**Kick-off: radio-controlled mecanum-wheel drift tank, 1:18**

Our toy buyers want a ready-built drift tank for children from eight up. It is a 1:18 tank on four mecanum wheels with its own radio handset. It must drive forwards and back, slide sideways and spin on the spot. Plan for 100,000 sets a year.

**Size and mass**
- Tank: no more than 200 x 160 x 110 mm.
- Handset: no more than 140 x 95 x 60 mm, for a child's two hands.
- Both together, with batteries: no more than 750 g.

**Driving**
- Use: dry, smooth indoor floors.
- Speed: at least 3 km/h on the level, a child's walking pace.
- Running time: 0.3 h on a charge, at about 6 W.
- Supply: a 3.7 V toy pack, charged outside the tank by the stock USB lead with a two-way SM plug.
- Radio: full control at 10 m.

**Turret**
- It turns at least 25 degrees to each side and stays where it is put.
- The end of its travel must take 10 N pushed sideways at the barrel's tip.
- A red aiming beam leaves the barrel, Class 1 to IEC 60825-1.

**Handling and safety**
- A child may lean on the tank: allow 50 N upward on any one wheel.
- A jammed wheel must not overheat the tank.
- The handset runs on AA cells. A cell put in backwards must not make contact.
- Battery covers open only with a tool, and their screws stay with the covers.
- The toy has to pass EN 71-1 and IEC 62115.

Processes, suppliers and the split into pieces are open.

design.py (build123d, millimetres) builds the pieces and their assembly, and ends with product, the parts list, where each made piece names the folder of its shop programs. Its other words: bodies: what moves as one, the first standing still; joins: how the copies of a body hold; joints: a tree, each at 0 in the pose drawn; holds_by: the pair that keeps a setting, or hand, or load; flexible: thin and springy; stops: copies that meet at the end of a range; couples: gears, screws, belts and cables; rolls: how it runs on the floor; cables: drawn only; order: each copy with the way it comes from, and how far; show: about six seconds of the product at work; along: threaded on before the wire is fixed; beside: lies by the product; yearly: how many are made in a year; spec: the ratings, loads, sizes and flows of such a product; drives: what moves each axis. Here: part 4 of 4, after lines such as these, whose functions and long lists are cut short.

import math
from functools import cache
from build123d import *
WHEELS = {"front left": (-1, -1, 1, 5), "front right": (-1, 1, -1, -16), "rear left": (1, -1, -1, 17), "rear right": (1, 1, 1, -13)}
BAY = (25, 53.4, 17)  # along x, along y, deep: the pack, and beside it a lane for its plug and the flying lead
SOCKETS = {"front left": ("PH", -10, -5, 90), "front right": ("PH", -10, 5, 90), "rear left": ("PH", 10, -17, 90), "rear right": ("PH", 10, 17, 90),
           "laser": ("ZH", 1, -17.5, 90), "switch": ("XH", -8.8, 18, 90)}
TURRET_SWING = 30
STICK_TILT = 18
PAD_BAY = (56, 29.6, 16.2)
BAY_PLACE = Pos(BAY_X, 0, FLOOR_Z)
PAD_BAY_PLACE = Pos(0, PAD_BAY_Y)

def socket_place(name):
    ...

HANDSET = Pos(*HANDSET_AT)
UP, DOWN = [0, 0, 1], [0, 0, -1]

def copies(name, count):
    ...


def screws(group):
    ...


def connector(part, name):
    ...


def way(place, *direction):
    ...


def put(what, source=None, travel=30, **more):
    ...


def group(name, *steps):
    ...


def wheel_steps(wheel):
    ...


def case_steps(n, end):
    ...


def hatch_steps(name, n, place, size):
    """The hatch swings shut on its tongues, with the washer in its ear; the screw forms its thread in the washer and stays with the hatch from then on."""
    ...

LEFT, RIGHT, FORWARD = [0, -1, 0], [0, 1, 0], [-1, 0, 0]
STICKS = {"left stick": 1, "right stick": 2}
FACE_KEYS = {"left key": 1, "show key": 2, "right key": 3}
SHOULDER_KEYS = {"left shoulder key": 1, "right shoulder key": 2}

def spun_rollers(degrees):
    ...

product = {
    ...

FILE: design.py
    "order": [
        put("Lower hull-1"), put("Hatch insert-1", DOWN),
        put(["Power switch body-1", "Power switch lever-1"], UP), put(screws("switch"), UP),
        group("main board", put("Main board-1"), *(put(connector("socket", name), way(socket_place(name)), 15) for name in SOCKETS)),
        put("@main board", UP), put(screws("board"), UP),
        *case_steps(1, -1), *case_steps(2, 1), put(screws("case mounts"), UP),
        put([connector("plug", name) for name in (*WHEELS, "switch")], UP),
        put(["Grille-1", "Rear panel-1", *copies("Side panel", 2)], UP, 40),
        group("gun", put("Gun left half-1"), put(["Laser-1", "Turret neck-1"], RIGHT), put("Gun right half-1", RIGHT), put([*screws("gun"), *screws("muzzle")], RIGHT),
              put(screws("yoke 1"), RIGHT), put(screws("yoke -1"), LEFT)),
        group("turret", put("Pod left shell-1"), put("@gun", RIGHT), put("Pod right shell-1", RIGHT), put(screws("pod"), RIGHT),
              put("Cheek ring-1", LEFT), put("Cheek ring-2", RIGHT)),
        group("deck", put("Upper hull-1"), put("@turret", UP), put("Wave washer-1", DOWN), put("Neck retainer-1", DOWN), put(screws("retainer"), DOWN)),
        put(connector("plug", "laser"), UP), put("@deck", UP), put(screws("hull"), DOWN), put(copies("Nose foot", 2), DOWN), put(screws("feet"), DOWN),
        *(step for wheel in WHEELS for step in wheel_steps(wheel)),
        group("battery lead", put("Battery socket-1"), put("Battery plug-1", RIGHT)), put(["@battery lead", "Battery-1"], DOWN), *hatch_steps("Battery hatch-1", 1, BAY_PLACE, BAY),
        group("handset board", put("Handset board-1"), put(copies("Cell contact", 4), DOWN), *(put([f"Gimbal body-{n}", f"Gimbal lever-{n}"], UP) for n in STICKS.values()),
              *(put([f"Key switch body-{n}", f"Key switch button-{n}"], UP) for n in FACE_KEYS.values()),
              *(put([f"Side switch body-{n}", f"Side switch button-{n}"], DOWN) for n in SHOULDER_KEYS.values()),
              put(["Handset switch body-1", "Handset switch lever-1"], UP), put("Pilot lamp-1", UP)),
        group("handset", put("Handset bottom shell-1"), put("Hatch insert-2", DOWN), put("@handset board", UP), put(screws("handset board"), UP),
              put(copies("Shoulder key", 2), UP), put(copies("Stick", 2), UP), put(copies("Face key", 3), UP), put("Handset top shell-1", UP), put(screws("handset shells"), DOWN),
              put(copies("Stick bezel", 2), UP), put(copies("Thumb cap", 2), UP), put(screws("handset thumbs"), UP), *(put(cell, DOWN) for cell in copies("AA cell", 2)),
              *hatch_steps("Handset hatch-1", 2, HANDSET * PAD_BAY_PLACE, PAD_BAY)),
        put("@handset", UP, 60),
    ],
    "show": [{"light": True, "move": {"turret": TURRET_SWING, "left stick.tilt": STICK_TILT}, "seconds": 0.7}, {"move": {"roll": 200, **spun_rollers(360)}, "seconds": 1.8},
             {"move": {"turret": -TURRET_SWING, "left stick.tilt": -STICK_TILT, "right stick.lean": STICK_TILT}, "seconds": 1},
             {"move": {"roll": 0, **spun_rollers(0)}, "seconds": 1.8}, {"move": {"turret": 0, "left stick.tilt": 0, "right stick.lean": 0}, "seconds": 0.7}],
    # The size is the tank's; the mass is that of tank and handset together
    "spec": {"size": [175, None, 95], "grams": 650, "volts": 3.7, "watts": 6, "run_hours": 0.3},
}
